Hand-over note: three-jaw hydraulic power chuck, 175 mm

The customer supplies workholding sets (cylinder, draw tube and chuck) to builders of small CNC lathes. He wants a three-jaw hydraulic power chuck with a through hole and a built-in way to bore its soft jaws. Users now clamp on loose rings, which get lost or sit crooked. He would take 400 a year, at a cost aim of 1,200 euros each with one set of soft jaws.

What it meets
- Spindle nose A2-5 (ISO 702-1): taper 82.563 mm, three M10 bolts on 104.78 mm, driving button. Other noses will follow, on the same chuck.
- Draw tube M60 x 2. The cylinder pulls 24.7 kN at most and has 20 mm of stroke.
- Users' top jaws: serrations 1.5 mm x 60 degrees, 12 mm tongue, two M10 screws 20 mm apart.

What it must do
- Grip with 57.3 kN in all at full pull. Grip outward in bores at half force.
- Run at 6,000 rpm with a third of the standing grip left.
- Hold 20 kg of work without a tailstock, close on 20 mm bar, and pass 45 mm bar.
- Open by at least 5 mm on the diameter.
- For jaw boring: close at full pull with no work or loose part in the jaws, over at least 2.5 mm on the diameter, in steps of 0.25 mm or less.

Limits
- At most 140 mm from spindle face to jaw tops, 200 mm swing with the jaws open, and 15 kg with everything that goes on the spindle. Fitters hang it on a hoist.
- One clamping a minute, two shifts a day, for eight years.
- Coolant and chips all day. The operator greases it once a shift with a hand gun and takes nothing apart.

---

**What the numbers ask for**

Each jaw must grip with 57.3 / 3 = 19.1 kN from 24.7 / 3 = 8.2 kN of pull. One clamping a minute for eight years is 60 x 16 x 250 x 8, about 1.9 million, so every root in the force path must stay under its fatigue limit. The work's 20 kg weighs only 0.2 kN. Grip sizes the chuck, not weight.

**Turning pull into grip**

Levers could multiply the force, but they touch the jaw along a line. A lever end 24 mm wide with an 8 mm radius would see about 1,900 MPa at 19.1 kN (0.418 x √(19,100 x 206,000 / (24 x 8))), and it slides there at every clamping. I choose a wedge: a plunger with three leaning T-slots that hold a T-shaped hook on each master jaw. At full stroke the hook's ears still bear on about 2 x 3.8 x 19 = 145 mm², or 130 MPa. The T-slot also drives the jaw both ways.

The slots lean by 12 degrees. Then 15 mm of plunger give 15 x tan 12° = 3.19 mm of jaw, or 6.4 mm on the diameter. Without friction the grip would be 24.7 / tan 12° = 116 kN, so 49% must survive the greased guides. At 15 degrees the frictionless grip is 92 kN and 62% would have to survive. At 9.5 degrees the same plunger stroke opens the jaws by just 5.0 mm, with no reserve.

The cylinder has more stroke than this, so the chuck has its own stops. The plunger meets a ledge in the body at the front, and its nut lands on the back plate at the rear.

**Fitting it round the bar**

The hole is 52 mm. Around it come a thin tube of 54.8, the plunger's bore of 55.2, and the T-slot floors from radius 30.5. The plunger is 98 across, and three flats let the spindle bolts past.

A body with the spindle taper cut straight into it would save a piece. But the taper's mouth is narrower than the plunger, which has to go in from the rear, and each spindle nose would need its own body. A separate 15 mm back plate solves both. It seats in a 140 mm recess, and another nose then needs another plate and bolts, not another body.

**Jaws that tilt as they grip**

The work pushes each jaw outward 16 mm in front of the face, while the wedge pulls it inward some 48 mm behind the face. That makes 19.1 kN x 64 mm = 1.2 kN m. Guides about 30 mm long answer it with some 40 kN at each end. If the inner 10 mm of the two flanges carries this, the pressure is 40,000 / (2 x 6.3 x 10) = 320 MPa. An iron casting would wear under that and would need a pattern, so body, master jaws and plunger are 16MnCr5, case-hardened and ground.

The flanges have R2 roots, and their fronts fall away at the inner end, so that they bear short of where the roots run out. A jaw that grips in a bore tilts the other way and lifts the body's lips near the rim. There the lips' roots are drilled to 2.5 mm diameter before the slots are milled.

**Boring the jaws without loose rings**

Loose rings would need eleven sizes for the range asked. Three separate set screws would have to be set one by one. I put a sleeve in the face with three scroll ramps, one for each jaw. Turning it by 3.6 degrees moves all three stops by 0.1 mm. Sixteen ticks stop the jaws after 0.5 to 2.0 mm of travel. The slope is 1.59 / 40.25, or 2.3 degrees, well below the friction angle, so the load cannot turn the sleeve. The three jaws press on it together and balance.

Each jaw lands on a ground pad, 12 mm wide with a 5 mm gap, against a ramp 8.8 mm deep: 19,100 / (7 x 8.8) = 310 MPa. At the first tick the pad overhangs the ramp's end and the pressure rises to about 480 MPa. The sleeve is therefore case-hardened too, and coated with titanium nitride under 200 °C so that the case stays hard.

A ball plunger clicks at each tick and at home, and a pin in an arc groove ends the travel. At home, reliefs leave the jaws their whole stroke. Three engraved dial segments keep the sleeve in.

**Joining the draw tube**

The draw nut must turn on the tube's thread but carry the full pull, so its flange is trapped between the plunger and a bolted plunger nut. The flange bears on about 200 mm², or 120 MPa, which even soft C45 can bear. But the flange's root comes to an estimated 510 MPa at every clamping, and C45 has a limit of 580 there, too little reserve where a break lets go of all three jaws. So the nut is 42CrMo4, like the plunger nut. Quenched and tempered, it has at least 900 MPa of tensile strength against some 650, which lifts the limit to about 580 x 900 / 650 = 800 MPa. A sprung ball keeps it from creeping round. A tubular wrench reaches two slots through the bore.

**Top jaws, chips and grease**

The master jaws carry the users' serrations and a blind T-slot for a 42CrMo4 T-nut. The soft jaws are C45, 72 x 31 x 32 mm, and shift by whole serrations, four each way.

A step on each master jaw reaches under the sleeve's flange and shuts chips out of the wedge. The sleeve's tube still overlaps the plunger by 2 mm when the plunger is fully back. A plug with an O-ring closes the bore when no bar runs through.

One sunk nipple on each jaw feeds the guides and the wedge through drillings. Every outlet stays covered over the stroke, so that grease reaches them all. There are no cables or hoses; the lathe's cylinder does the work.

**What 400 a year and 1,200 euros decide**

Forging dies would have to be paid for by 1,200 master jaws a year, and every working face would still be milled and ground. So all main pieces are turned or milled from bar, and the soft jaws, dial segments and chip plug are left soft. The same aim spoke against counterweights, which add three pivoted pieces. Screws, balls, nipples, pin and O-ring are bought standard parts.

**Putting it together**

1. Stop pin and ball plunger go into the body.
2. The master jaws enter through the rear bore and slide out into their slots; the nipples follow.
3. Plunger, draw nut, plunger nut and detent are built up as a unit. With the jaws slid inward onto a 49 mm setting plug, the unit goes in from the rear, and its slots catch the hooks and push the jaws out.
4. The back plate closes the rear.
5. Sleeve, dial segments and chip plug go in from the front, then T-nuts and soft jaws.
6. Two M10 screws in the rim trim the balance. An M8 hole takes the lifting eye.

**Check against the brief**

- Spindle, draw tube and top-jaw interfaces: met, with the 82.563 mm taper, three bolt holes on 104.78 mm and a button hole; M60 x 2; and serrations of 1.5 mm x 60 degrees, a 12 mm slot and M10 screws 20 mm apart. Other noses: to be tested; each needs its own back plate, and only the one for A2-5 is designed.
- Cylinder stroke: met; 15 mm of the 20 are used. Pull of 24.7 kN: to be tested; eight years of it are missed, as shown below.
- Grip of 57.3 kN: to be tested, as it depends on friction leaving 49%.
- Gripping in bores at half force: missed until the body's lips are stronger, and then to be tested. I estimate 950 MPa at the worst lip root, against a limit of about 1,000, and at speed the jaws' own pull adds to it, which the new lips must allow for. Full force would bring about twice that, so it must be ruled out. Each chuck therefore needs a lockable pressure reducer for the cylinder's push line. The fitter sets it by the piston's area, so that it holds the push to 24.7 / 2 = 12.4 kN, and locks it.
- A third of the grip at 6,000 rpm: missed. An unbored jaw set has about 0.05 kg m, which pulls 0.05 x 628² = 19.7 kN at 6,000 rpm, more than its static grip. With these blanks set flush with the master jaws, the limit is 4,800 rpm (12.6 kN, a third left); set further out, it is lower. This is the price of having no counterweights. So each jaw needs one that takes at least 20.9 - 2/3 x 19.1 = 8.2 kN off it at 6,000 rpm, as the 0.5 kg of soft jaw, T-nut and screws, set 6 mm further out, raises the pull to 0.053 x 628² = 20.9 kN; its room, mass and cost have to be worked out.
- 20 kg of work: met for weight up to 4,800 rpm with flush blanks, as 57.3 / 3 = 19.1 kN of grip then stands against 0.2 kN; how far the work may overhang has to be worked out and tested.
- 20 mm bar: met; the jaws close to 14.6 mm in their innermost setting. 45 mm bar: met, with a 52 mm hole and soft jaws bored for it.
- Opening: met, 6.4 mm where 5 are asked.
- Jaw boring: range and steps met, 3.0 mm in steps of 0.2 mm on the diameter, against 2.5 and 0.25. Holding at full pull is to be tested, first at the first tick.
- Length: met, 124 mm of 140. Swing: met, 179 mm of 200, or 191 with the soft jaws set fully outward.
- Mass: met, 12.2 kg and about 1.4 kg of back plate and bolts, or 13.6 kg of 15. Hoist: met; an M8 eye to DIN 580 carries 140 kg.
- Eight years of clamping: missed until the jaws' flanges and the body's lips are stronger, and then to be tested. The master jaws' flange roots come to an estimated 960 MPa when the closed jaws grip with their tips, against a limit of about 1,000. That is too little reserve where a break can throw a jaw: the flanges, and the body's lips with their 950 MPa, need thicker sections and larger root radii, to be worked out within the 16 mm and 1.4 kg still free, which the counterweights must share. The draw nut's flange root has reserve, with 510 MPa against about 800. The roots of the hooks and of the plunger's lips are still to be worked out, as are the grade and preload of the plunger nut's six M5 screws, which carry 24.7 / 6 = 4.1 kN each.
- Greasing from outside: met for the guides and wedges, by one nipple on each jaw; whether enough reaches the plunger's bore is to be tested. Coolant and chips: to be tested, as the jaw slots have no wipers.
- Cost: not costed; a full costing against the 1,200 euros is due before release. Bar stock and selective hardening serve it; the counterweights and the pressure reducer work against it.

Three changes, the counterweights, the stronger flanges and lips, and the pressure reducer, are not in the model that follows yet. All three hold up its release, since if one is missing, a jaw or the work could fly off.

design.py (build123d, millimetres) builds the pieces and their assembly, and ends with product, the parts list, where each made piece names the folder of its shop programs. Its other words: bodies: what moves as one, the first standing still; joins: how the copies of a body hold; joints: a tree, each at 0 in the pose drawn; after: joints that move first; holds_by: the pair that keeps a setting, or hand, or load; flexible: thin and springy; stops: copies that meet at the end of a range; loops: pins that close a linkage; followers: pushed along until they touch; springs: their two ends; order: each copy with the way it comes from, and how far; show: about six seconds of the product at work; stands: false if it is held, hung or bolted down; mounted: what a wall, door or bench holds; spins: how it spins; along: threaded on before the wire is fixed; part_of: the larger machine; yearly: how many are made in a year; spec: the ratings, loads, sizes and flows of such a product; tools: tool points with their payload. Part 1 of 2:

FILE: design.py
"""Three-jaw through-hole power chuck, 175 mm, with a built-in jaw-boring sleeve.

The draw tube pulls the draw nut, the nut's flange pulls the plunger nut and the wedge plunger,
and three leaning T-slots in the plunger draw the master jaws inward, until they grip or the
plunger nut lands on the back plate. The boring sleeve puts a scroll ramp under each master jaw,
so that the soft jaws can be bored with the chuck under load.

The chuck's own frame: z along the spindle, z = 0 at the face, jaw 1 along +x. Depths are measured back from the face.
"""

import math

from build123d import *


JAWS = 3
SECTOR = 360 / JAWS
JAW_ANGLES = [k * SECTOR for k in range(JAWS)]
BOLT_ANGLES = [a + SECTOR / 2 for a in JAW_ANGLES]
THROUGH_D = 52
LEAD_IN = 0.5
PLAY = 0.04  # of the ground sliding fits; it comes off the inner piece
RELIEF_W, RELIEF_DEPTH = 2, 0.3  # run-out for the grinding wheel
TICK_W, TICK_DEPTH = 0.6, 0.28  # engraved with a 90 degree point
DRILL_POINT = 140

# Metric threads: pitch and tap drill
PITCH = {4: 0.7, 5: 0.8, 6: 1, 8: 1.25, 10: 1.5}
TAP_DRILL = {4: 3.3, 5: 4.2, 6: 5, 8: 6.8, 10: 8.5}

# Wedge: 15 mm of plunger give 6.4 mm on the gripping diameter
STROKE = 15
WEDGE_ANGLE = 12
WEDGE_SLOPE = math.tan(math.radians(WEDGE_ANGLE))
JAW_STROKE = STROKE * WEDGE_SLOPE
DRAW_FORCE, GRIP_FORCE = 24700, 57300
WORK_KG = 20

# Body
BODY_D, BODY_L, BODY_CHAMFER = 175, 82, 1.2
RECESS_D, RECESS_DEPTH = 140, 5  # H6, for the back plate
BOLT_CIRCLE, BOLT_HOLE_D = 104.78, 11  # A2-5, for three M10 x 95, which are fitted at the lathe
BOLT_BORE_D, BOLT_BORE_DEPTH = 17.5, 12
ADAPTER_CIRCLE, ADAPTER_M, ADAPTER_TAPPED = 116, 6, 10  # the back plate's own screws
SEAT_D, SEAT_DEPTH = 83, 13  # room for the sleeve's flange
JOURNAL_D = 57  # H7
PLUNGER_D, LEDGE_DEPTH = 98, 23  # H7; the bolt holes open into it, and its ledge is the plunger's forward stop
GUIDE_W = 31
FLANGE_SLOT_W, FLANGE_FRONT, FLANGE_BACK, GUIDE_CHAMFER = 50, 20, 34, 2
LIP_ROOT_D, LIP_ROOT_FROM, LIP_ROOT_RUN_OUT = 2.5, 62, 20  # a drilled hole rounds each lip's root toward the rim, where a jaw that grips in a bore lifts it
ENTRY_D, ENTRY_DEPTH = 84, FLANGE_FRONT  # lets the master jaws in from the rear; its floor leads their flanges into the slots
RIB_POCKET_W, RIB_POCKET_R, RIB_POCKET_DEPTH, RIB_POCKET_CHAMFER = 14, 71, 59, 1.2  # narrow, so that the bore backs the plunger's lips
POCKET_R, POCKET_W, POCKET_FROM, POCKET_TO, POCKET_FLOOR = 60.5, 17, 19, 43, 39  # lightening
BALANCE_D, BALANCE_HOLES = 14, [(280, 24.5), (200, 12.5)]  # angle and depth under a pocket; they weigh against the holes in the rim
EYE_M, EYE_ANGLE, EYE_DEPTH, EYE_TAPPED = 8, 30, 43, 17  # for a lifting eye, DIN 580 or JIS B 1168 (shank 13 or 15); drilled through into a pocket
TRIM_M, TRIM_SPOT_D, TRIM_DEPTH, TRIM_TAPPED = 10, 14, 9.5, 17  # two slanted holes
TRIM_HOLES = [(30, 48, 69), (130, -38.5, 75.5)]  # direction, offset from the axis, height of the spot face
TRIM_SCREW_L, TRIM_SCREW_SUNK = 10, 4
SCALE_ZERO, SCALE_TICKS, SCALE_LONG, SCALE_SHORT = 51, 11, 4.5, 2.5  # one tick a serration
MARK_FRAME, MARK_L = 5.2, 3.3  # stroke mark beside jaw 1: a bracket as wide as the stroke, framed by two lines

# Back plate for an A2-5 spindle nose (ISO 702-1); it is the plunger's rear stop
PLATE_T, PLATE_PLAY = 15, 0.02
TAPER_D, TAPER_SLOPE = 82.563, 1 / 8  # 7 deg 7' 30" a side
BUTTON_D, BUTTON_DEPTH, BUTTON_ANGLE = 16.3, 6.5, 30  # for the spindle's driving button
PLATE_SCREW_L, PLATE_HOLE_D, PLATE_BORE_D, PLATE_BORE_DEPTH = 16, 6.6, 11, 6.5

# Jaw interface: serrations 1.5 x 60 degrees, tongue 12, M10 screws at 20
SERRATION, SERRATION_ANGLE, SERRATION_LAND = 1.5, 60, 0.3
SERRATION_DEPTH = (SERRATION - SERRATION_LAND) / 2 / math.tan(math.radians(SERRATION_ANGLE / 2))
SERRATION_MESH = (SERRATION - 2 * SERRATION_LAND) / 2 / math.tan(math.radians(SERRATION_ANGLE / 2))
TONGUE_W, JAW_SCREW_M, JAW_SCREW_PITCH, JAW_SCREW_L = 12, 10, 20, 25

# Master jaw, open
CREST = 1  # above the face
JAW_END, JAW_CORNER = 88.5, 0.8
MASTER_TEETH = 34
INDEX_TOOTH, INDEX_L = 11, 3  # from the outer end; the line on its side is read against the stroke mark
PAD_W, PAD_GAP = 12, 5  # the ground arc that lands on the scroll, and the gap where the T-slot's end opens it
PAD_FILLET = 2  # rounds the roots of the pad's two halves: in the gap, and in a groove along their foot, both as deep as the T-slot
FLANGE_W, FLANGE_BEVEL, FLANGE_CHAMFER = 49, 20, 0.7
FLANGE_START, FLANGE_RELIEF_W, FLANGE_FILLET = 52.5, 6.5, 2  # a round wheel relief at the flanges' roots
FLANGE_LEAD_R, FLANGE_LEAD_L, FLANGE_LEAD = 54, 6, 1.2  # their fronts fall away at the inner end, so that the tilting jaw bears short of where the roots run out
STEP_R, STEP_DEPTH = 32, 13.3  # reaches under the sleeve's flange, and shuts the chips out of the wedge
T_SLOT_W, T_SLOT_LIP, T_SLOT_FLOOR = 18.5, 7, 16.5
NECK_END_R = 47.4  # centre of the T-slot's blind end; the soft jaw can be set 4 serrations inward
UNDERCUT_END, UNDERCUT_CORNER = 42.75, 7  # it takes the T-nut's shoulders beside the inner screw
HEAD_W, HEAD_T, RIB_W, HOOK_DEPTH, HOOK_CHAMFER = 24, 7, 12, 58, 1  # the wedge hook
RIB_TIP, RIB_FOOT, RIB_FILLET, RIB_END = 48, 68, 14, 75
GROOVE_DEPTH, GROOVE_FILLET, SHOULDER_FILLET, ROOT_FILLET = 19, 3.2, 9, 2  # room for the plunger's lips
NIPPLE_DEPTH, NIPPLE_BORE_D, NIPPLE_BORE_L, NIPPLE_TAPPED = 23, 16, 13, 7.5

# Grease: every way ends on a sliding face that is covered over the whole stroke, so the gun's pressure reaches them all
GREASE_WAY_D, GREASE_WAY_END, GREASE_D = 4, 48, 2.5
WELL_FROM, WELL_TO, WELL_Y, WELL_W, WELL_FLOOR = 64, 74, 16, 11, 25  # two wells in the sole, which also lighten the jaw
GREASE_GUIDE_R, GREASE_FLANGE_Y, GREASE_RISER_Y, GREASE_NECK_DEPTH = 69, 20, 12.4, 10  # from each well to the flange's front and the neck's side
GREASE_GROOVE_FROM, GREASE_GROOVE_TO, GREASE_GROOVE_DEPTH = 60, 79, 0.6
GREASE_WEDGE_DEPTH, GREASE_CROSS_W, GREASE_CROSS_DEPTH, GREASE_EAR_Y, GREASE_EAR_D = 43.5, 2, 1, 10, 1.5  # to the head's inner face, across it, and through both ears

# Soft jaw and T-nut; the jaw is left soft, to be bored for each job
SOFT_L, SOFT_W, SOFT_H, SOFT_CHAMFER, SOFT_CORNER = 72, 31, 32, 0.6, 1
NOSE_W, NOSE_BEVEL = 13, 30
SOFT_TEETH, NOSE_RELIEF = 37, 1.5
SOFT_SLOT_DEPTH = 5
JAW_SCREW_END, JAW_BORE_D, JAW_BORE_DEPTH, JAW_HOLE_D = 15, 17.5, 21.5, 11
WITNESS_AT, WITNESS_L = 30, 10  # read against the scale on the face
T_NUT_END, T_NUT_W, T_NUT_FOOT, T_NUT_H, T_NUT_CHAMFER, T_NUT_PLAY = 6.5, 17.5, 7.5, 18.5, 1, 0.05
T_NUT_TAPER, T_NUT_CORNER = 55, 5  # its inner end fits the T-slot's blind end, and its shoulders reach past the inner screw

# Wedge plunger, plunger nut and draw nut
PLUNGER_L, PLUNGER_BORE_D, PLUNGER_CHAMFER = 26, 55.2, 1
WEDGE_R, WEDGE_SIDE_PLAY = 30.5, 0.4  # the floor of the T-slot at the plunger's front
SLOT_END_D, SLOT_END_Y, LIP_CHAMFER = 7.5, 13.4, 2  # a drilled hole rounds the root of each lip, and lets the wheel run out
BOLT_FLAT_R = 46.5  # three flats pass the mounting bolts
SPIGOT_D, SPIGOT_L = 70.4, 1.5
RING_D, RING_L, RING_BORE_D, RING_RECESS_L = 89.8, 13, 65.1, 5.7
RING_SCREW_ANGLE, RING_SCREW_M, RING_SCREW_L, RING_CIRCLE, RING_TAPPED = 35, 5, 16, 79, 11  # one screw on each side of each T-slot
RING_HOLE_D, RING_BORE_FOR_HEAD, RING_HEAD_DEPTH = 5.5, 9, 5.5
RING_NOTCH_W, RING_NOTCH_DEPTH = 25, 9.5  # the hooks dip in when the jaws are open
NUT_D, NUT_L, NUT_FLANGE_D, NUT_FLANGE_L, NUT_END_PLAY = 65, 30.5, 70, 4, 0.1
NUT_FILLET = 1  # the flange's root, which bears the pull at every clamping; the plunger nut's chamfer clears it
NUT_THREAD_D, NUT_THREAD_PITCH, NUT_THREAD_L = 60, 2, 17.5  # M60 x 2, for the draw tube
NUT_UNDERCUT_D, NUT_UNDERCUT_L = 60.4, 4
WRENCH_SLOT_W, WRENCH_SLOT_DEPTH, WRENCH_SLOT_R = 8, 4, 27  # for a tubular wrench with two sprung dogs, through the bore
DETENTS, DETENT_D, DETENT_LAND, DETENT_POINT, DETENT_AT = 6, 2.8, 0.2, 118, 9.3  # DETENT_AT: behind the plunger
BALL_D, DETENT_SCREW_M, DETENT_SCREW_L, DETENT_SCREW_R, DETENT_TAPPED = 4, 5, 5, 44.7, 6.5
SPRING_D, SPRING_WIRE, SPRING_COILS, SPRING_FREE = 3.8, 0.5, 4, 6.6

# Dial segments
DIAL_D, DIAL_BORE_D, DIAL_T, DIAL_GAP = 105, 75, 4, 0.1
DIAL_SCREW_M, DIAL_SCREW_L, DIAL_SCREW_R, DIAL_SCREW_ANGLE, DIAL_HOLE_D, DIAL_SINK_D = 4, 10, 47, 20, 4.5, 8.96
DIAL_TAPPED = 8
DIAL_FIRST, DIAL_STEP, DIAL_TICKS, DIAL_LONG, DIAL_SHORT = -30, 3.6, 16, 4, 2  # from the segment's middle

# Boring sleeve; its pointer is on +x
BORING_LEAST, BORING_STEP = 0.5, 0.1  # jaw travel at the first tick, and from tick to tick
SETTING = 10  # the tick that the pointer stands on
POINTER_ANGLE = SECTOR / 2 + DIAL_FIRST + SETTING * DIAL_STEP
# Home is where the pointers stand under the jaws; the second sockets carry the key from there to the dial
TO_HOME, TO_FIRST_TICK, TO_LAST_TICK = -POINTER_ANGLE, -SETTING * DIAL_STEP, (DIAL_TICKS - 1 - SETTING) * DIAL_STEP
SLEEVE_D, SLEEVE_END_PLAY = 74.7, 0.08
SLEEVE_L, JOURNAL_END, TUBE_D = 40, 21, 54.8  # behind the journal a thin tube keeps chips from the wedge
RAMP_R, RAMP_ARCS = 40.25, 4  # each scroll is an involute, and has this radius under the jaw at the first tick
RAMP_OFFSET = BORING_STEP / math.radians(DIAL_STEP)  # the radius of its base circle
RAMP_FIRST = SECTOR / 2 - DIAL_FIRST  # where the jaw stands at the first tick, from the pointer
RAMP_FROM, RAMP_TO = 18, 98  # both ends lie in the reliefs
HOME_W, HOME_FILLET, HOME_PLAY = 34, 2.7, 0.2  # the relief in which a jaw has its whole stroke without touching the sleeve
NOTCH_R, NOTCH_W, NOTCH_ARC, NOTCH_FILLET = 33.5, 6, 43.6, 2
SOCKET_AF, SOCKET_R, SOCKET_DEPTH, SOCKET_BOSS_D = 6.05, 32.3, 6, 10.6  # for a 6 mm key (ISO 2936)
SOCKET_CORNER_D, SOCKET_CORNER_R, SOCKET_APART = 2, 2.55, 38
MOUTH_D, MOUTH_DEPTH = 53.8, 1.5
SEAL_LEAD, SEAL_LEAD_L = 0.4, 1.5  # 15 degrees, for the plug's O-ring
CLICK_R, CLICK_D, CLICK_ANGLE = 34.5, 1.8, 60  # a dimple for each tick and one for home
STOP_R, STOP_ANGLE, STOP_PIN_OUT, STOP_GROOVE_W, STOP_GROOVE_DEPTH, STOP_GROOVE_FILLET = 32.5, 180, 2, 6, 2.5, 1

# Chip plug
PLUG_L, PLUG_PLAY, PLUG_LIP_PLAY = 12, 0.1, 0.3
PLUG_SCREW_M, PLUG_SCREW_L, PLUG_BORE_D, PLUG_BORE_DEPTH = 6, 6, 13, 4.6
O_RING_ID, O_RING_CORD, O_GROOVE_D, O_GROOVE_W, O_GROOVE_AT = 48, 2, 48.45, 2.7, 6.5  # 11 % of squeeze

# Bought parts
CAP_HEADS = {5: (8.5, 4), 6: (10, 5), 10: (16, 8)}  # ISO 4762: head and key
SET_KEYS = {5: 2.5, 10: 5}  # ISO 4026
SUNK_KEY = 2.5  # ISO 10642 M4
PAN_D, PAN_H, PAN_CROSS, PAN_CROSS_W = 12, 4.6, 6.8, 1.4  # ISO 7045 M6

# Grease nipple M6, DIN 71412 A
GREASE_NIPPLE_D = 6  # thread, major diameter
GREASE_NIPPLE_DEEP = 5.5  # length of the thread
GREASE_NIPPLE_AF = 7  # hexagon, across flats
GREASE_NIPPLE_BODY = 3  # height of the hexagon
GREASE_NIPPLE_BORE = 2.5
GREASE_NIPPLE_HEAD_L = 7.5
GREASE_NIPPLE_HEAD = 6.5  # diameter of the head's bead, which the coupler grips

# Ball plunger M4, the sleeve's detent
BALL_PLUNGER_D = 4  # thread, M
BALL_PLUNGER_L = 9  # body length, without the nose
BALL_PLUNGER_NOSE = 2.5  # ball diameter
BALL_PLUNGER_S = 0.8  # stroke; the nose stands out as far
BALL_PLUNGER_SLOT, BALL_PLUNGER_DEEP = 0.6, 0.7  # the screwdriver slot

# Spring pin ISO 8752, the sleeve's stop
SPRING_PIN_D = 3  # nominal diameter: that of the drilled hole
SPRING_PIN_L = 10  # length
SPRING_PIN_WALL = 0.6  # wall thickness
SPRING_PIN_CHAMFER = 0.6  # length of the tapered ends
SPRING_PIN_SLOT = 0.36  # slot width, fitted


def polar(r, angle):
    return r * math.cos(math.radians(angle)), r * math.sin(math.radians(angle))


# Places that follow from the sizes
BODY_R = BODY_D / 2
SOFT_BASE = CREST - SERRATION_MESH
JAW_SCREWS = [-JAW_SCREW_END, -JAW_SCREW_END - JAW_SCREW_PITCH]  # from the jaw's outer end
NOSE_RELIEF_END = -SOFT_TEETH * SERRATION
INDEX_R = JAW_END - (INDEX_TOOTH - 0.5) * SERRATION
MARK_MID = INDEX_R - JAW_STROKE / 2
PLATE_DEPTH = BODY_L - RECESS_DEPTH
RAMP_FRONT, SLEEVE_BACK = DIAL_T + SLEEVE_END_PLAY, SEAT_DEPTH - SLEEVE_END_PLAY
RING_DEPTH = LEDGE_DEPTH + PLUNGER_L
NUT_DEPTH = RING_DEPTH + RING_RECESS_L - NUT_FLANGE_L - NUT_END_PLAY
RING_SCREWS = [polar(RING_CIRCLE / 2, a + way * RING_SCREW_ANGLE) for a in JAW_ANGLES for way in (-1, 1)]
DETENT_ANGLE = SECTOR / 2
DETENT_DEPTH = DETENT_LAND + DETENT_D / 2 / math.tan(math.radians(DETENT_POINT / 2))
DETENT_NUT_AT = RING_DEPTH + DETENT_AT - NUT_DEPTH
BALL_R = NUT_D / 2 - DETENT_DEPTH + BALL_D / 2 / math.sin(math.radians(DETENT_POINT / 2))
SPRING_R = BALL_R + math.sqrt((BALL_D / 2) ** 2 - (SPRING_D / 2 - SPRING_WIRE) ** 2)
SPRING_L = DETENT_SCREW_R - DETENT_SCREW_L - SPRING_R
CLICK_OUT = SLEEVE_END_PLAY + CLICK_D / 2 - BALL_PLUNGER_NOSE / 2 * (math.sqrt(2) - 1)  # the ball in its dimple
CLICK_ANGLES = [CLICK_ANGLE - POINTER_ANGLE - turn for turn in [TO_FIRST_TICK + k * DIAL_STEP for k in range(DIAL_TICKS)] + [TO_HOME]]
STOP_SLACK = math.degrees((STOP_GROOVE_W - SPRING_PIN_D) / 2 / STOP_R)
STOP_FROM, STOP_ARC = STOP_ANGLE - POINTER_ANGLE - TO_LAST_TICK + STOP_SLACK, TO_LAST_TICK - TO_HOME - 2 * STOP_SLACK

DOWN = (Align.CENTER, Align.CENTER, Align.MAX)
UP = (Align.CENTER, Align.CENTER, Align.MIN)
OUTWARD = (Align.MIN, Align.CENTER)


def rim_plane(angle, height, depth, offset=0):
    """A plane that looks out of the rim at that angle, that far from the axis; its x runs round the chuck."""
    out, side = Vector(*polar(1, angle)), Vector(*polar(1, angle + 90))
    return Plane(origin=out * height + side * offset - Vector(0, 0, depth), x_dir=side, z_dir=out)


def wedge_r(depth, above=0):
    """The radius of the T-slot's floor at that depth, or of a face that far above the floor, with the jaws open."""
    return WEDGE_R + (depth - LEDGE_DEPTH) * WEDGE_SLOPE + above / math.cos(math.radians(WEDGE_ANGLE))


def drilled_depth(m, tapped):
    """The full diameter of a blind tap hole runs three pitches past the thread."""
    return tapped + 3 * PITCH[m]


def hole(*steps, mouth=0, point=180):
    """The cutter for a hole down from z = 0, in steps of (diameter, depth), with a chamfered mouth and a point of that angle."""
    r = steps[0][0] / 2
    outline, top = [(0, 0), (r + mouth, 0)] if mouth else [(0, 0)], mouth
    for d, depth in steps:
        outline += [(d / 2, -top), (d / 2, -depth)]
        top = depth
    outline.append((0, -top - steps[-1][0] / 2 * math.tan(math.radians(90 - point / 2))))
    with BuildPart(mode=Mode.PRIVATE) as cutter:
        with BuildSketch(Plane.XZ):
            Polygon(*outline, align=None)
        revolve(axis=Axis.Z)
    return cutter.part


def tapped_hole(m, tapped):
    return hole((m, tapped), (TAP_DRILL[m], drilled_depth(m, tapped)), point=DRILL_POINT)


def drilling(start, end, d):
    """The cutter for a drilled way between two points."""
    start, end = Vector(start), Vector(end)
    return Plane(origin=start, z_dir=start - end) * hole((d, (end - start).length), point=118)


def tick(start, end, width=TICK_W):
    """The cutter for an engraved line in the plane z = 0."""
    start, end = Vector(start), Vector(end)
    with BuildPart(mode=Mode.PRIVATE) as cutter:
        with BuildSketch():
            with Locations((start + end) / 2):
                SlotCenterToCenter((end - start).length, width, rotation=Vector(1, 0).get_signed_angle(end - start, Vector(0, 0, 1)))
        extrude(amount=(TICK_W - width) / 2 - TICK_DEPTH, taper=45)
    return cutter.part


def scale_lines():
    return [((x, GUIDE_W / 2 - TICK_W), (x, GUIDE_W / 2 + (SCALE_SHORT if k % 5 else SCALE_LONG))) for k in range(SCALE_TICKS) for x in [SCALE_ZERO + k * SERRATION]]


def mark_lines():
    """A bracket, whose legs the master jaw's index reaches at the two ends of the stroke, and a line on each side of it."""
    near, far = GUIDE_W / 2 - TICK_W, GUIDE_W / 2 + MARK_L
    lines = [((MARK_MID + way * w / 2, near), (MARK_MID + way * w / 2, far)) for w in (MARK_FRAME, JAW_STROKE) for way in (-1, 1)]
    return lines + [((MARK_MID - JAW_STROKE / 2, far), (MARK_MID + JAW_STROKE / 2, far))]


def dial_lines():
    r = DIAL_BORE_D / 2
    return [(polar(r - TICK_W, a), polar(r + (DIAL_SHORT if k % 5 else DIAL_LONG), a)) for k in range(DIAL_TICKS) for a in [DIAL_FIRST + k * DIAL_STEP]]


def body_profile():
    """Half the turned section, (radius, z), from the face round the rim and back through the bore."""
    c, floor = BODY_CHAMFER, RECESS_DEPTH - BODY_L
    recess, bore, journal = RECESS_D / 2, PLUNGER_D / 2, JOURNAL_D / 2
    return [
        (DIAL_D / 2, 0), (BODY_R - c, 0), (BODY_R, -c), (BODY_R, c - BODY_L), (BODY_R - c, -BODY_L),
        (recess + LEAD_IN, -BODY_L), (recess, LEAD_IN - BODY_L), (recess, floor - RELIEF_W), (recess + RELIEF_DEPTH, floor - RELIEF_W), (recess + RELIEF_DEPTH, floor),
        (bore + LEAD_IN, floor), (bore, floor + LEAD_IN), (bore, -LEDGE_DEPTH - RELIEF_W), (bore + RELIEF_DEPTH, -LEDGE_DEPTH - RELIEF_W), (bore + RELIEF_DEPTH, -LEDGE_DEPTH),
        (ENTRY_D / 2, -LEDGE_DEPTH), (ENTRY_D / 2, -ENTRY_DEPTH), (journal, -ENTRY_DEPTH), (journal, -SEAT_DEPTH - LEAD_IN), (journal + LEAD_IN, -SEAT_DEPTH),
        (SEAT_D / 2, -SEAT_DEPTH), (SEAT_D / 2, -DIAL_T), (DIAL_D / 2, -DIAL_T),
    ]


def pocket_sketch():
    with BuildSketch(mode=Mode.PRIVATE) as pocket:
        SlotArc(CenterArc((0, 0), POCKET_R, POCKET_FROM, POCKET_TO - POCKET_FROM), POCKET_W)
    return pocket.sketch


def make_body():
    pocket, lines = pocket_sketch(), [tick(*line) for line in scale_lines()]
    marks = [tick(*line) for line in mark_lines()]
    bolt_hole = hole((BOLT_BORE_D, BOLT_BORE_DEPTH), (BOLT_HOLE_D, BODY_L), mouth=LEAD_IN)
    dial_hole, adapter_hole = tapped_hole(DIAL_SCREW_M, DIAL_TAPPED), tapped_hole(ADAPTER_M, ADAPTER_TAPPED)
    eye_hole, trim_hole = tapped_hole(EYE_M, EYE_TAPPED), tapped_hole(TRIM_M, TRIM_TAPPED)
    balance_holes = [(angle, hole((BALANCE_D, depth), point=DRILL_POINT)) for angle, depth in BALANCE_HOLES]
    pin_hole = hole((SPRING_PIN_D, ENTRY_DEPTH - SEAT_DEPTH))
    with BuildPart() as body:
        with BuildSketch(Plane.XZ):
            Polygon(*body_profile(), align=None)
        revolve(axis=Axis.Z)

        # Jaw guides
        with BuildSketch():
            with PolarLocations(0, JAWS):
                Rectangle(BODY_D, GUIDE_W, align=OUTWARD)
        extrude(amount=-FLANGE_BACK, mode=Mode.SUBTRACT)
        with BuildSketch(*[rim_plane(a, JOURNAL_D / 2, FLANGE_FRONT) for a in JAW_ANGLES]) as flange_slot:
            Rectangle(FLANGE_SLOT_W, FLANGE_BACK - FLANGE_FRONT, align=(Align.CENTER, Align.MAX))
            fillet(flange_slot.vertices().group_by(Axis.Y)[-1], LIP_ROOT_D / 2)
        extrude(amount=BODY_D, mode=Mode.SUBTRACT)
        with BuildSketch(*[Plane.XY.offset(-FLANGE_FRONT).rotated((0, 0, a)) for a in JAW_ANGLES]) as square_roots:
            Rectangle(LIP_ROOT_FROM + LIP_ROOT_RUN_OUT, FLANGE_SLOT_W, align=OUTWARD)
            fillet(square_roots.vertices().group_by(Axis.X)[-1], LIP_ROOT_RUN_OUT)
        extrude(amount=-LIP_ROOT_D, mode=Mode.SUBTRACT)
        with BuildSketch(*[rim_plane(a, 0, FLANGE_FRONT) for a in JAW_ANGLES]):
            Trapezoid(GUIDE_W + 2 * GUIDE_CHAMFER, GUIDE_CHAMFER, 45, align=(Align.CENTER, Align.MIN))
        extrude(amount=BODY_D, mode=Mode.SUBTRACT)
        for width, depth, taper in ((RIB_POCKET_W, RIB_POCKET_DEPTH - FLANGE_BACK, 0), (RIB_POCKET_W + 2 * RIB_POCKET_CHAMFER, RIB_POCKET_CHAMFER, 45)):
            with BuildSketch(Plane.XY.offset(-FLANGE_BACK)):
                with PolarLocations(0, JAWS):
                    SlotCenterPoint((PLUNGER_D / 2, 0), (RIB_POCKET_R, 0), width)
            extrude(amount=-depth, taper=taper, mode=Mode.SUBTRACT)

        # Rear: lightening pockets, balance holes and the back plate's holes
        with BuildSketch(Plane.XY.offset(-POCKET_FLOOR)):
            with PolarLocations(0, JAWS), Locations(Rot(0, 0, 0), Rot(0, 0, -POCKET_FROM - POCKET_TO)):
                add(pocket)
        extrude(amount=-BODY_L, mode=Mode.SUBTRACT)
        for angle, balance_hole in balance_holes:
            with Locations(Pos(*polar(POCKET_R, angle), -POCKET_FLOOR) * Rot(180, 0, 0)):
                add(balance_hole, mode=Mode.SUBTRACT)
        with Locations(Plane.XY.offset(-PLATE_DEPTH) * Rot(180, 0, 0)), PolarLocations(ADAPTER_CIRCLE / 2, JAWS):
            add(adapter_hole, mode=Mode.SUBTRACT)

        # Face: bolts, dial screws, the sleeve's stop pin and ball plunger
        with PolarLocations(BOLT_CIRCLE / 2, JAWS, BOLT_ANGLES[0]):
            add(bolt_hole, mode=Mode.SUBTRACT)
        with Locations(*[(*polar(DIAL_SCREW_R, a + way * DIAL_SCREW_ANGLE), -DIAL_T) for a in BOLT_ANGLES for way in (-1, 1)]):
            add(dial_hole, mode=Mode.SUBTRACT)
        with Locations((*polar(STOP_R, STOP_ANGLE), -SEAT_DEPTH)):
            add(pin_hole, mode=Mode.SUBTRACT)
        with Locations((*polar(CLICK_R, CLICK_ANGLE), -SEAT_DEPTH)):
            Cylinder(BALL_PLUNGER_D / 2, ENTRY_DEPTH - SEAT_DEPTH, align=DOWN, mode=Mode.SUBTRACT)

        # Rim: lifting eye and balancing screws
        with Locations(rim_plane(EYE_ANGLE, BODY_R, EYE_DEPTH)):
            add(eye_hole, mode=Mode.SUBTRACT)
            Cone(EYE_M / 2, EYE_M / 2 + 2 * LEAD_IN, 2 * LEAD_IN, align=DOWN, mode=Mode.SUBTRACT)
        for angle, offset, height in TRIM_HOLES:
            spot = rim_plane(angle, height, TRIM_DEPTH, offset)
            with BuildSketch(spot):
                SlotCenterPoint((math.copysign(TRIM_SPOT_D / 2, offset), 0), (0, 0), TRIM_SPOT_D)
            extrude(amount=BODY_R - height, mode=Mode.SUBTRACT)
            with Locations(spot):
                add(trim_hole, mode=Mode.SUBTRACT)
                Cone(TRIM_M / 2, TRIM_M / 2 + LEAD_IN, LEAD_IN, align=DOWN, mode=Mode.SUBTRACT)

        # Scales
        with PolarLocations(0, JAWS):
            add(lines, mode=Mode.SUBTRACT)
        for mark in marks:
            add(mark, mode=Mode.SUBTRACT)
    return body.part


def make_back_plate():
    """The origin is the middle of the face that bears on the spindle; the chuck lies toward +z."""
    screw_hole = hole((PLATE_BORE_D, PLATE_BORE_DEPTH), (PLATE_HOLE_D, PLATE_T))
    button_hole = hole((BUTTON_D, BUTTON_DEPTH), mouth=LEAD_IN)
    with BuildPart() as plate:
        Cylinder((RECESS_D - PLATE_PLAY) / 2, PLATE_T, align=UP)
        Cone(TAPER_D / 2, TAPER_D / 2 - PLATE_T * TAPER_SLOPE, PLATE_T, align=UP, mode=Mode.SUBTRACT)
        chamfer(plate.edges().filter_by(GeomType.CIRCLE), LEAD_IN)
        with PolarLocations(BOLT_CIRCLE / 2, JAWS, BOLT_ANGLES[0]):
            Hole(BOLT_HOLE_D / 2)
        with Locations(Rot(180, 0, 0)), PolarLocations(ADAPTER_CIRCLE / 2, JAWS):
            add(screw_hole, mode=Mode.SUBTRACT)
        with Locations(Pos(*polar(BOLT_CIRCLE / 2, BUTTON_ANGLE)) * Rot(180, 0, 0)):
            add(button_hole, mode=Mode.SUBTRACT)
    return plate.part


def serration_sketch(first, count, crest, way):
    """V-grooves from x = first inward, in a face at y = crest that looks along way."""
    half = (SERRATION - SERRATION_LAND) / 2
    with BuildSketch(mode=Mode.PRIVATE) as grooves:
        with Locations(*[(first - k * SERRATION, crest) for k in range(count)]):
            Polygon((-half * way, 0), (0, -way * SERRATION_DEPTH), (half * way, 0), align=None)
    return grooves.sketch


def pad_angle(y):
    """The direction of the pad's normal, that far beside the jaw's middle."""
    return math.degrees(math.asin((y - RAMP_OFFSET) / RAMP_R))


def pad_point(angle, stock=0, along=0):
    """A point of the pad, which has the scroll's curve at the first tick; or one that far along its tangent."""
    return Vector(BORING_LEAST, RAMP_OFFSET) + Vector(polar(RAMP_R - stock, angle)) + Vector(polar(along, angle + 90))


def neck_sketch(stock=0):
    """The master jaw from above, between its guide faces. From the pad the inner end runs out along two tangents, clear of the scroll."""
    low, high = pad_angle(-PAD_W / 2), pad_angle(PAD_W / 2)
    with BuildSketch(mode=Mode.PRIVATE) as neck:
        with Locations((STEP_R, 0)):
            Rectangle(JAW_END - STEP_R, GUIDE_W - PLAY + 2 * stock, align=OUTWARD)
        chamfer(neck.vertices().group_by(Axis.X)[-1], JAW_CORNER + stock)
        with BuildLine():
            pad = ThreePointArc(*[pad_point(a, stock) for a in (low, 0, high)])
            Polyline(pad @ 1, pad_point(high, stock, GUIDE_W), (0, 0), pad_point(low, stock, -GUIDE_W), pad @ 0)
        make_face(mode=Mode.SUBTRACT)
    return neck.sketch


def pad_groove_points(stock=0):
    """The middle of the groove along the pad's foot: a tangent from beside the jaw, an arc by three points, and a tangent."""
    low, high, off = pad_angle(-PAD_W / 2), pad_angle(PAD_W / 2), PAD_GAP / 2 + stock
    return [pad_point(low, off, -GUIDE_W / 2), *[pad_point(a, off) for a in (low, pad_angle(0), high)], pad_point(high, off, GUIDE_W / 2)]


def flange_points():
    neck, flange = (GUIDE_W - PLAY) / 2 - JAW_CORNER, FLANGE_W / 2
    bevel = JAW_END - (flange - neck) * math.tan(math.radians(FLANGE_BEVEL))
    return [(STEP_R, flange), (bevel, flange), (JAW_END, neck), (JAW_END, -neck), (bevel, -flange), (STEP_R, -flange)]


def bevel_lines():
    """The front edges of the flanges' bevels; their chamfers run out short of the neck"""
    slope = math.tan(math.radians(FLANGE_BEVEL))
    x, y = flange_points()[2]
    return [[(x - (at - y) * slope, way * at) for at in (GUIDE_W / 2 + FLANGE_FILLET + FLANGE_CHAMFER, FLANGE_SLOT_W / 2)] for way in (-1, 1)]


def lead_points():
    """The slope at the inner end of a flange's front, (radius, z), from the air over the flange to the jaw's inner end."""
    front = FLANGE_FRONT + PLAY / 2
    return [(FLANGE_LEAD_R + FLANGE_LEAD_L, FLANGE_LEAD - front), (FLANGE_LEAD_R - FLANGE_LEAD_L, -FLANGE_LEAD - front), (STEP_R - FLANGE_LEAD_L, -FLANGE_LEAD - front)]


def hook_sketch(stock=0):
    """The hook from the side, (radius, z), with the rib that ties it to the jaw."""
    back, inner = FLANGE_BACK - PLAY / 2 + stock, PLAY / 2 - stock
    knee = LEDGE_DEPTH + (STEP_R - wedge_r(LEDGE_DEPTH, inner)) / WEDGE_SLOPE
    with BuildSketch(mode=Mode.PRIVATE) as hook:
        Polygon((STEP_R, -STEP_DEPTH), (STEP_R, -knee), (wedge_r(HOOK_DEPTH, inner), -HOOK_DEPTH), (RIB_TIP, -HOOK_DEPTH),
                (RIB_FOOT, -back), (RIB_END, -back), (RIB_END, -STEP_DEPTH), align=None)
        fillet(hook.vertices().sort_by_distance((RIB_FOOT, -back))[0], RIB_FILLET)
        chamfer(hook.vertices().sort_by_distance((STEP_R, -HOOK_DEPTH))[0], HOOK_CHAMFER + stock)
    return hook.sketch


def groove_sketch(stock=0):
    """What is cut from each side of the hook, (radius, z): it leaves the head, on which the plunger's lips pull, with a lead-in at its tip."""
    outer, back, end = HEAD_T - PLAY / 2 + stock, FLANGE_BACK - PLAY / 2 + stock, HOOK_DEPTH + HEAD_T
    lead = HOOK_DEPTH - HOOK_CHAMFER - stock
    with BuildSketch(mode=Mode.PRIVATE) as groove:
        Polygon((FLANGE_START, -GROOVE_DEPTH), (wedge_r(GROOVE_DEPTH, outer), -GROOVE_DEPTH), (wedge_r(lead, outer), -lead),
                (wedge_r(lead, outer) - (end - lead) * math.tan(math.radians(45 - WEDGE_ANGLE)), -end),
                (JAW_END, -end), (JAW_END, -back), (FLANGE_START, -back), align=None)
        fillet(groove.vertices().group_by(Axis.Y)[-1].sort_by(Axis.X)[0], GROOVE_FILLET)
        fillet(groove.vertices().sort_by_distance((FLANGE_START, -GROOVE_DEPTH))[0], SHOULDER_FILLET)
    return groove.sketch


def head_plane():
    """On the head's inner face, where the grease comes out; z points out of the metal, and x across the jaw."""
    return Plane(origin=(wedge_r(GREASE_WEDGE_DEPTH, PLAY / 2), 0, -GREASE_WEDGE_DEPTH), x_dir=(0, 1, 0), z_dir=(-1, 0, -WEDGE_SLOPE))


def grease_drillings():
    """Start, end and diameter of the ways that branch from the main one."""
    head, r = head_plane(), GREASE_GUIDE_R
    feed = Vector(GREASE_WAY_END + GREASE_D, 0, -NIPPLE_DEPTH)
    ways = [(head.origin + (head.origin - feed).normalized() * GREASE_D, feed, GREASE_D)]
    for side in (-1, 1):
        ways += [
            ((WELL_FROM, side * WELL_Y, -FLANGE_BACK), (WELL_FROM, 0, -NIPPLE_DEPTH), GREASE_D),
            ((r, side * GREASE_FLANGE_Y, 1 - FLANGE_FRONT), (r, side * GREASE_FLANGE_Y, -WELL_FLOOR - 1), GREASE_D),
            ((r, side * GREASE_RISER_Y, -WELL_FLOOR), (r, side * GREASE_RISER_Y, GREASE_D - GREASE_NECK_DEPTH), GREASE_D),
            ((r, side * GUIDE_W / 2, -GREASE_NECK_DEPTH), (r, side * GREASE_RISER_Y, -GREASE_NECK_DEPTH), GREASE_D),
            (head.from_local_coords((side * GREASE_EAR_Y, 0, 0)), head.from_local_coords((side * GREASE_EAR_Y, 0, -HEAD_T - 1)), GREASE_EAR_D),
        ]
    return ways


def make_master_jaw():
    half, front, back = (GUIDE_W - PLAY) / 2, FLANGE_FRONT + PLAY / 2, FLANGE_BACK - PLAY / 2
    neck, hook, groove, teeth = neck_sketch(), hook_sketch(), groove_sketch(), serration_sketch(JAW_END, MASTER_TEETH, CREST, 1)
    nipple_hole = hole((NIPPLE_BORE_D, NIPPLE_BORE_L), (GREASE_NIPPLE_D, NIPPLE_BORE_L + NIPPLE_TAPPED),
                       (TAP_DRILL[GREASE_NIPPLE_D], NIPPLE_BORE_L + drilled_depth(GREASE_NIPPLE_D, NIPPLE_TAPPED)), mouth=LEAD_IN, point=DRILL_POINT)
    grease_way = hole((GREASE_WAY_D, JAW_END - GREASE_WAY_END), point=DRILL_POINT)
    branches = [drilling(*way) for way in grease_drillings()]
    index = tick((INDEX_R, -CREST - TICK_W), (INDEX_R, INDEX_L))
    with BuildPart(mode=Mode.PRIVATE) as side_cut:
        with BuildSketch(Plane.XZ.offset(RIB_W / 2)):
            add(groove)
        extrude(amount=(HEAD_W - RIB_W) / 2)
        fillet(side_cut.edges().group_by(Axis.Y)[-1], ROOT_FILLET)
        mirror(about=Plane.XZ)
    with BuildPart(mode=Mode.PRIVATE) as lead_cut:
        lead, top = lead_points(), FLANGE_RELIEF_W - FLANGE_FILLET - front
        with BuildSketch(Plane.XZ.offset(half - RELIEF_DEPTH)):
            Polygon(*reversed(lead), (lead[0][0], top), (lead[-1][0], top), align=None)
        extrude(amount=FLANGE_W / 2)
        fillet(lead_cut.edges().group_by(Axis.Y)[-1].sort_by(Axis.Z)[:2], FLANGE_FILLET)
        mirror(about=Plane.XZ)
    with BuildPart(mode=Mode.PRIVATE) as pad_groove:
        foot = pad_groove_points()
        with BuildSketch(Plane.XY.offset(-STEP_DEPTH)):
            with BuildLine():
                Line(*foot[:2])
                ThreePointArc(*foot[1:4])
                Line(*foot[3:])
            trace(line_width=PAD_GAP)
        extrude(amount=STEP_DEPTH - T_SLOT_FLOOR)
        fillet(pad_groove.edges().group_by(Axis.Z)[0], PAD_FILLET)
    with BuildPart() as jaw:
        # Neck and guide flanges
        with BuildSketch(Plane.XY.offset(CREST)):
            add(neck)
        extrude(amount=-CREST - front)
        with Locations((STEP_R, 0, -STEP_DEPTH)):
            Box(FLANGE_START - STEP_R, 2 * half, front - STEP_DEPTH, align=(Align.MIN, Align.CENTER, Align.MAX))
        with BuildSketch(Plane.XY.offset(FLANGE_FILLET - front)):
            Polygon(*reversed(flange_points()), align=None)
        extrude(amount=front - FLANGE_FILLET - back)
        with BuildSketch(Plane.YZ):
            with Locations(*[(way * (half - RELIEF_DEPTH + FLANGE_W / 2), -front) for way in (-1, 1)]):
                RectangleRounded(FLANGE_W, FLANGE_RELIEF_W, FLANGE_FILLET, align=(Align.CENTER, Align.MIN))
        extrude(amount=JAW_END, mode=Mode.SUBTRACT)
        along, lead_in = jaw.edges().filter_by(Axis.X).group_by(Axis.Y), jaw.edges().group_by(Axis.Z)[0].sort_by(Axis.X)[-3:]
        chamfer(along[0] + along[-1] + lead_in, FLANGE_CHAMFER)
        add([Pos(0, 0, -front) * tick(*line, 2 * FLANGE_CHAMFER) for line in bevel_lines()], mode=Mode.SUBTRACT)
        add(lead_cut.part, mode=Mode.SUBTRACT)
        with BuildSketch(Plane.XZ) as shoulder:
            with Locations((0, -GROOVE_DEPTH)):
                Rectangle(FLANGE_START, HOOK_DEPTH, align=(Align.MIN, Align.MAX))
            fillet(shoulder.vertices().sort_by_distance((FLANGE_START, -GROOVE_DEPTH))[0], SHOULDER_FILLET)
        extrude(amount=FLANGE_W, both=True, mode=Mode.SUBTRACT)

        # Wedge hook
        with BuildSketch(Plane.XZ):
            add(hook)
        extrude(amount=HEAD_W / 2, both=True)
        add(side_cut.part, mode=Mode.SUBTRACT)

        # The pad's groove and gap
        add(pad_groove.part, mode=Mode.SUBTRACT)
        with BuildSketch(rim_plane(0, foot[2].X, T_SLOT_FLOOR)):
            RectangleRounded(PAD_GAP, 2 * T_SLOT_FLOOR, PAD_FILLET, align=(Align.CENTER, Align.MIN))
        extrude(amount=NECK_END_R - foot[2].X, mode=Mode.SUBTRACT)

        # T-slot, serrations and index line
        with BuildSketch(Plane.XY.offset(CREST)):
            SlotCenterPoint((JAW_END, 0), (NECK_END_R, 0), TONGUE_W)
        extrude(amount=-CREST - T_SLOT_FLOOR, mode=Mode.SUBTRACT)
        with BuildSketch(Plane.XY.offset(-T_SLOT_LIP)):
            with Locations((JAW_END, 0)):
                RectangleRounded(2 * (JAW_END - UNDERCUT_END), T_SLOT_W, UNDERCUT_CORNER)
        extrude(amount=T_SLOT_LIP - T_SLOT_FLOOR, mode=Mode.SUBTRACT)
        with BuildSketch(Plane.XZ):
            add(teeth)
        extrude(amount=GUIDE_W, both=True, mode=Mode.SUBTRACT)
        with Locations(Plane(origin=(0, half, 0), x_dir=(1, 0, 0), z_dir=(0, 1, 0))):
            add(index, mode=Mode.SUBTRACT)

        # Grease: nipple, main way, wells, branches, and the grooves on flanges, neck and head
        with Locations(rim_plane(0, JAW_END, NIPPLE_DEPTH) * Rot(0, 0, 90)):
            add([nipple_hole, grease_way], mode=Mode.SUBTRACT)
        with BuildSketch(Plane.XY.offset(-WELL_FLOOR)):
            with Locations(*[((WELL_FROM + WELL_TO) / 2, way * WELL_Y) for way in (-1, 1)]):
                SlotCenterToCenter(WELL_TO - WELL_FROM, WELL_W)
        extrude(amount=WELL_FLOOR - FLANGE_BACK, mode=Mode.SUBTRACT)
        for branch in branches:
            add(branch, mode=Mode.SUBTRACT)
        middle = (GREASE_GROOVE_FROM + GREASE_GROOVE_TO) / 2
        with BuildSketch(*[face for way in (-1, 1) for face in (Plane(origin=(middle, way * GREASE_FLANGE_Y, -front)),
                                                                Plane(origin=(middle, way * half, -GREASE_NECK_DEPTH), x_dir=(1, 0, 0), z_dir=(0, way, 0)))]):
            SlotCenterToCenter(GREASE_GROOVE_TO - GREASE_GROOVE_FROM, GREASE_D)
        extrude(amount=-GREASE_GROOVE_DEPTH, mode=Mode.SUBTRACT)
        with BuildSketch(head_plane()):
            SlotCenterToCenter(2 * GREASE_EAR_Y, GREASE_CROSS_W)
        extrude(amount=-GREASE_CROSS_DEPTH, mode=Mode.SUBTRACT)
    return jaw.part


def soft_jaw_sketch():
    bevel = (SOFT_W - NOSE_W) / 2 * math.tan(math.radians(NOSE_BEVEL))
    with BuildSketch(mode=Mode.PRIVATE) as plan:
        Polygon((0, -SOFT_W / 2), (0, SOFT_W / 2), (bevel - SOFT_L, SOFT_W / 2), (-SOFT_L, NOSE_W / 2), (-SOFT_L, -NOSE_W / 2), (bevel - SOFT_L, -SOFT_W / 2), align=None)
        chamfer(plan.vertices().group_by(Axis.X)[-1], SOFT_CORNER)
    return plan.sketch


def make_soft_jaw():
    """The origin is the middle of the outer end, on the crests of the serrations."""
    plan, teeth = soft_jaw_sketch(), serration_sketch(-SERRATION / 2, SOFT_TEETH, 0, -1)
    screw_hole = hole((JAW_BORE_D, JAW_BORE_DEPTH), (JAW_HOLE_D, SOFT_H), mouth=LEAD_IN)
    witness = tick((WITNESS_AT, 0), (WITNESS_AT, WITNESS_L))
    with BuildPart() as jaw:
        with BuildSketch():
            add(plan)
        extrude(amount=SOFT_H)
        chamfer(jaw.edges().group_by(Axis.Z)[-1], SOFT_CHAMFER)
        with Locations(*[(x, 0, SOFT_H) for x in JAW_SCREWS]):
            add(screw_hole, mode=Mode.SUBTRACT)
        Box(2 * SOFT_L, TONGUE_W, SOFT_SLOT_DEPTH, align=UP, mode=Mode.SUBTRACT)
        with Locations((NOSE_RELIEF_END, 0)):
            Box(SOFT_L, SOFT_W, NOSE_RELIEF, align=(Align.MAX, Align.CENTER, Align.MIN), mode=Mode.SUBTRACT)
        with BuildSketch(Plane.XZ):
            add(teeth)
        extrude(amount=SOFT_W, both=True, mode=Mode.SUBTRACT)
        with Locations(Plane(origin=(0, SOFT_W / 2, 0), x_dir=(-1, 0, 0), z_dir=(0, 1, 0))):
            add(witness, mode=Mode.SUBTRACT)
    return jaw.part


def tongue_sketch(stock=0):
    """The T-nut's tongue from above; its inner end is round about the inner screw."""
    with BuildSketch(mode=Mode.PRIVATE) as tongue:
        with Locations((-JAW_SCREW_PITCH / 2, 0)):
            Circle((TONGUE_W - T_NUT_PLAY) / 2 + stock)
            Rectangle(JAW_SCREW_PITCH + T_NUT_END, TONGUE_W - T_NUT_PLAY + 2 * stock, align=OUTWARD)
    return tongue.sketch


def foot_sketch():
    """The T-nut's foot from above; it tapers to the tongue's round end."""
    r, taper = (TONGUE_W - T_NUT_PLAY) / 2, math.radians(T_NUT_TAPER)
    tip, end = -JAW_SCREW_PITCH / 2 - r / math.sin(taper), JAW_SCREW_PITCH / 2 + T_NUT_END
    full = tip + T_NUT_W / 2 / math.tan(taper)
    with BuildSketch(mode=Mode.PRIVATE) as foot:
        Polygon((tip, 0), (full, -T_NUT_W / 2), (end, -T_NUT_W / 2), (end, T_NUT_W / 2), (full, T_NUT_W / 2), align=None)
        fillet(foot.vertices().group_by(Axis.X)[1], T_NUT_CORNER)
        fillet(foot.vertices().sort_by(Axis.X)[0], r)
    return foot.sketch


def make_t_nut():
    """The origin lies between the screws, level with the shoulders, which bear under the lips of the T-slot."""
    foot, tongue = foot_sketch(), tongue_sketch()
    with BuildPart() as nut:
        extrude(foot, amount=-T_NUT_FOOT)
        chamfer(nut.edges().group_by(Axis.Z)[0], T_NUT_CHAMFER)
        extrude(tongue, amount=T_NUT_H - T_NUT_FOOT)
        with GridLocations(JAW_SCREW_PITCH, 0, 2, 1):
            Hole(JAW_SCREW_M / 2)
    return nut.part


def wedge_plane():
    """Square to the leaning T-slot, on its floor at the plunger's front; x points out of the floor."""
    return Plane(origin=(WEDGE_R, 0, 0), x_dir=(1, 0, WEDGE_SLOPE), z_dir=(-WEDGE_SLOPE, 0, 1))


def make_wedge_plunger():
    """The origin is the middle of the front face."""
    screw_hole, neck = tapped_hole(RING_SCREW_M, RING_TAPPED), (RIB_W + WEDGE_SIDE_PLAY) / 2
    with BuildPart() as plunger:
        Cylinder((PLUNGER_D - PLAY) / 2, PLUNGER_L, align=DOWN)
        chamfer(plunger.edges().group_by(Axis.Z)[-1], PLUNGER_CHAMFER)
        chamfer(plunger.edges().group_by(Axis.Z)[0], LEAD_IN)
        Cylinder((SPIGOT_D - PLAY) / 2, PLUNGER_L + SPIGOT_L, align=DOWN)
        Hole(PLUNGER_BORE_D / 2)
        chamfer(plunger.edges().group_by(Axis.Z)[-1].sort_by(SortBy.RADIUS)[0], LEAD_IN)
        with PolarLocations(BOLT_FLAT_R, JAWS, BOLT_ANGLES[0]):
            Box(PLUNGER_D, PLUNGER_D, PLUNGER_L, align=(Align.MIN, Align.CENTER, Align.MAX), mode=Mode.SUBTRACT)
        with BuildSketch(*[Plane(Rot(0, 0, a) * wedge_plane().location) for a in JAW_ANGLES]):
            Rectangle(HEAD_T, 2 * SLOT_END_Y, align=OUTWARD)
            Rectangle(PLUNGER_D / 2, 2 * neck, align=OUTWARD)
            Polygon((HEAD_T, -neck - LIP_CHAMFER), (HEAD_T + LIP_CHAMFER, -neck), (HEAD_T + LIP_CHAMFER, neck), (HEAD_T, neck + LIP_CHAMFER), align=None)
            with Locations((HEAD_T / 2, -SLOT_END_Y), (HEAD_T / 2, SLOT_END_Y)):
                Circle(SLOT_END_D / 2)
        extrude(amount=2 * PLUNGER_L, both=True, mode=Mode.SUBTRACT)
        with BuildSketch(*[rim_plane(a, WEDGE_R + HEAD_T / 2, 0) for a in JAW_ANGLES]):  # lead-in of the neck
            Polygon((-neck, -LEAD_IN), (neck, -LEAD_IN), (neck + LEAD_IN, 0), (-neck - LEAD_IN, 0), align=None)
        extrude(amount=PLUNGER_D / 2, mode=Mode.SUBTRACT)
        with Locations(Plane.XY.offset(-PLUNGER_L) * Rot(180, 0, 0)), Locations(*RING_SCREWS):
            add(screw_hole, mode=Mode.SUBTRACT)
    return plunger.part

def make_plunger_nut():
    """The origin is the middle of the face that bears on the plunger."""
    screw_hole = hole((RING_BORE_FOR_HEAD, RING_HEAD_DEPTH), (RING_HOLE_D, RING_L))
    detent_hole = hole((DETENT_SCREW_M, DETENT_TAPPED), (TAP_DRILL[DETENT_SCREW_M], RING_D / 2 - THROUGH_D / 2))
    bore = hole((SPIGOT_D, RING_RECESS_L), (RING_BORE_D, RING_L), mouth=LEAD_IN)
    with BuildPart() as ring:
        Cylinder(RING_D / 2, RING_L, align=DOWN)
        chamfer(ring.edges().filter_by(GeomType.CIRCLE), LEAD_IN)
        add(bore, mode=Mode.SUBTRACT)
        chamfer(ring.edges().filter_by(GeomType.CIRCLE).sort_by_distance((0, 0, -RING_RECESS_L))[0], NUT_FILLET)
        with BuildSketch():
            with PolarLocations(0, JAWS):
                Rectangle(RING_D, RING_NOTCH_W, align=OUTWARD)
        extrude(amount=-RING_NOTCH_DEPTH, mode=Mode.SUBTRACT)
        with Locations(Plane.XY.offset(-RING_L) * Rot(180, 0, 0)), Locations(*RING_SCREWS):
            add(screw_hole, mode=Mode.SUBTRACT)
        with Locations(rim_plane(DETENT_ANGLE, RING_D / 2, DETENT_AT)):
            add(detent_hole, mode=Mode.SUBTRACT)
    return ring.part


def make_draw_nut():
    """The origin is the middle of the flange's front face."""
    bore = hole((NUT_THREAD_D, NUT_THREAD_L), (NUT_UNDERCUT_D, NUT_THREAD_L + NUT_UNDERCUT_L), (THROUGH_D, NUT_L))
    dimple = hole((DETENT_D, DETENT_LAND), point=DETENT_POINT)
    with BuildPart() as nut:
        Cylinder(NUT_FLANGE_D / 2, NUT_FLANGE_L, align=DOWN)
        Cylinder(NUT_D / 2, NUT_L, align=DOWN)
        fillet(nut.edges().filter_by(GeomType.CIRCLE).sort_by_distance((0, 0, -NUT_FLANGE_L))[0], NUT_FILLET)
        chamfer(nut.edges().group_by(Axis.Z)[0] + nut.edges().group_by(Axis.Z)[-1], LEAD_IN)
        with Locations(Plane.XY.offset(-NUT_L) * Rot(180, 0, 0)):
            add(bore, mode=Mode.SUBTRACT)
        with BuildSketch():
            SlotCenterToCenter(2 * WRENCH_SLOT_R, WRENCH_SLOT_W, rotation=90)
        extrude(amount=-WRENCH_SLOT_DEPTH, mode=Mode.SUBTRACT)
        with Locations(*[rim_plane(DETENT_ANGLE + k * 360 / DETENTS, NUT_D / 2, DETENT_NUT_AT) for k in range(DETENTS)]):
            add(dimple, mode=Mode.SUBTRACT)
    return nut.part


def ramp_r(angle):
    """How far from the axis the scroll stops a jaw that stands at that angle from the pointer."""
    return RAMP_R + RAMP_OFFSET * math.radians(angle - RAMP_FIRST)


def ramp_sketch(stock=0):
    """The sleeve behind the dial: three scroll ramps of 2.3 degrees, which lock themselves, and between them the reliefs."""
    angles = [RAMP_FROM + k * (RAMP_TO - RAMP_FROM) / (2 * RAMP_ARCS) for k in range(2 * RAMP_ARCS + 1)]
    points = [Vector(polar(ramp_r(a) + stock, a)) + Vector(polar(RAMP_OFFSET, a + 90)) for a in angles]
    with BuildSketch(mode=Mode.PRIVATE) as relief:
        Rectangle(SEAT_D, HOME_W, align=OUTWARD)
        with Locations((BORING_LEAST - JAW_STROKE - HOME_PLAY, RAMP_OFFSET)):
            Circle(RAMP_R, mode=Mode.SUBTRACT)
        fillet(relief.vertices().sort_by(Axis.X)[:2], HOME_FILLET)
    with BuildSketch(mode=Mode.PRIVATE) as lobe:
        with BuildLine():
            for k in range(RAMP_ARCS):
                ThreePointArc(*points[2 * k:2 * k + 3])
            Polyline(points[-1], polar(SEAT_D, SECTOR), (0, 0), polar(SEAT_D, 0), points[0])
        make_face()
    with BuildSketch(mode=Mode.PRIVATE) as ramps:
        with PolarLocations(0, JAWS):
            add(lobe.sketch)
            add(relief.sketch, mode=Mode.SUBTRACT)
    return ramps.sketch


def notch_sketch():
    """The notch in the sleeve's face, which clears a closed master jaw; the pointer's boss stands in its middle."""
    with BuildSketch(mode=Mode.PRIVATE) as notch:
        SlotArc(CenterArc((0, 0), NOTCH_R + NOTCH_W / 2, -NOTCH_ARC / 2, NOTCH_ARC), NOTCH_W)
        with Locations((SOCKET_R, 0)):
            Circle(SOCKET_BOSS_D / 2, mode=Mode.SUBTRACT)
        fillet(notch.vertices().sort_by_distance((SOCKET_R, 0))[:2], NOTCH_FILLET)
    return notch.sketch


def socket_sketch():
    """A hexagon whose corners are relieved for the cutter."""
    with BuildSketch(mode=Mode.PRIVATE) as socket:
        RegularPolygon(SOCKET_AF / 2, 6, major_radius=False)
        with PolarLocations(SOCKET_CORNER_R, 6):
            Circle(SOCKET_CORNER_D / 2)
    return socket.sketch


def pointer_line():
    return (SOCKET_R + SOCKET_CORNER_R, 0), (SLEEVE_D / 2 + TICK_W, 0)


def make_boring_sleeve():
    ramps, notch, socket, pointer = ramp_sketch(), notch_sketch(), socket_sketch(), tick(*pointer_line())
    bore = hole((MOUTH_D, MOUTH_DEPTH), (THROUGH_D, SLEEVE_L))
    journal = (JOURNAL_D - PLAY) / 2
    with BuildPart() as sleeve:
        for r, length in ((journal, JOURNAL_END), (TUBE_D / 2, SLEEVE_L)):
            Cylinder(r, length, align=DOWN)
            chamfer(sleeve.edges().group_by(Axis.Z)[0], LEAD_IN)
        with BuildSketch():
            add(ramps)
            Circle(SLEEVE_D / 2, mode=Mode.INTERSECT)
        extrude(amount=-RAMP_FRONT)
        with BuildSketch(Plane.XY.offset(-RAMP_FRONT)):
            add(ramps)
        extrude(amount=RAMP_FRONT - SLEEVE_BACK)
        with BuildSketch(Plane.XY.offset(-SLEEVE_BACK)):
            Circle(journal)
            Circle(journal - RELIEF_DEPTH, mode=Mode.SUBTRACT)
        extrude(amount=-RELIEF_W, mode=Mode.SUBTRACT)
        add(bore, mode=Mode.SUBTRACT)
        with Locations((0, 0, -MOUTH_DEPTH)):
            Cone(THROUGH_D / 2, THROUGH_D / 2 + SEAL_LEAD, SEAL_LEAD_L, align=DOWN, mode=Mode.SUBTRACT)

        # Face: notches, key sockets and pointers
        with BuildSketch():
            with PolarLocations(0, JAWS):
                add(notch)
        extrude(amount=-RAMP_FRONT, mode=Mode.SUBTRACT)
        with BuildSketch():
            for start in (0, SOCKET_APART):
                with PolarLocations(SOCKET_R, JAWS, start):
                    add(socket)
        extrude(amount=-SOCKET_DEPTH, mode=Mode.SUBTRACT)
        with PolarLocations(0, JAWS):
            add(pointer, mode=Mode.SUBTRACT)

        # Back: the stop pin's groove and the ball's dimples
        with BuildSketch(Plane.XY.offset(-SLEEVE_BACK)):
            SlotArc(CenterArc((0, 0), STOP_R, STOP_FROM, STOP_ARC), STOP_GROOVE_W)
        extrude(amount=STOP_GROOVE_DEPTH, mode=Mode.SUBTRACT)
        fillet(sleeve.edges(Select.LAST).group_by(Axis.Z)[-1], STOP_GROOVE_FILLET)
        with Locations(*[(*polar(CLICK_R, a), -SLEEVE_BACK) for a in CLICK_ANGLES]):
            Cone(CLICK_D / 2, 0, CLICK_D / 2, align=UP, mode=Mode.SUBTRACT)
    return sleeve.part


def dial_sketch():
    """A segment between two jaws, with its middle on +x; the bolt's counterbore bites into it."""
    with BuildSketch(mode=Mode.PRIVATE) as dial:
        Circle(DIAL_D / 2 - DIAL_GAP)
        Circle(DIAL_BORE_D / 2, mode=Mode.SUBTRACT)
        Polygon((0, 0), polar(BODY_D, -SECTOR / 2), polar(BODY_D, SECTOR / 2), align=None, mode=Mode.INTERSECT)
        with PolarLocations(0, 2, -SECTOR / 2, 2 * SECTOR):
            Rectangle(BODY_D, GUIDE_W + 4 * DIAL_GAP, align=OUTWARD, mode=Mode.SUBTRACT)
        with Locations((BOLT_CIRCLE / 2, 0)):
            Circle(BOLT_BORE_D / 2, mode=Mode.SUBTRACT)
    return dial.sketch
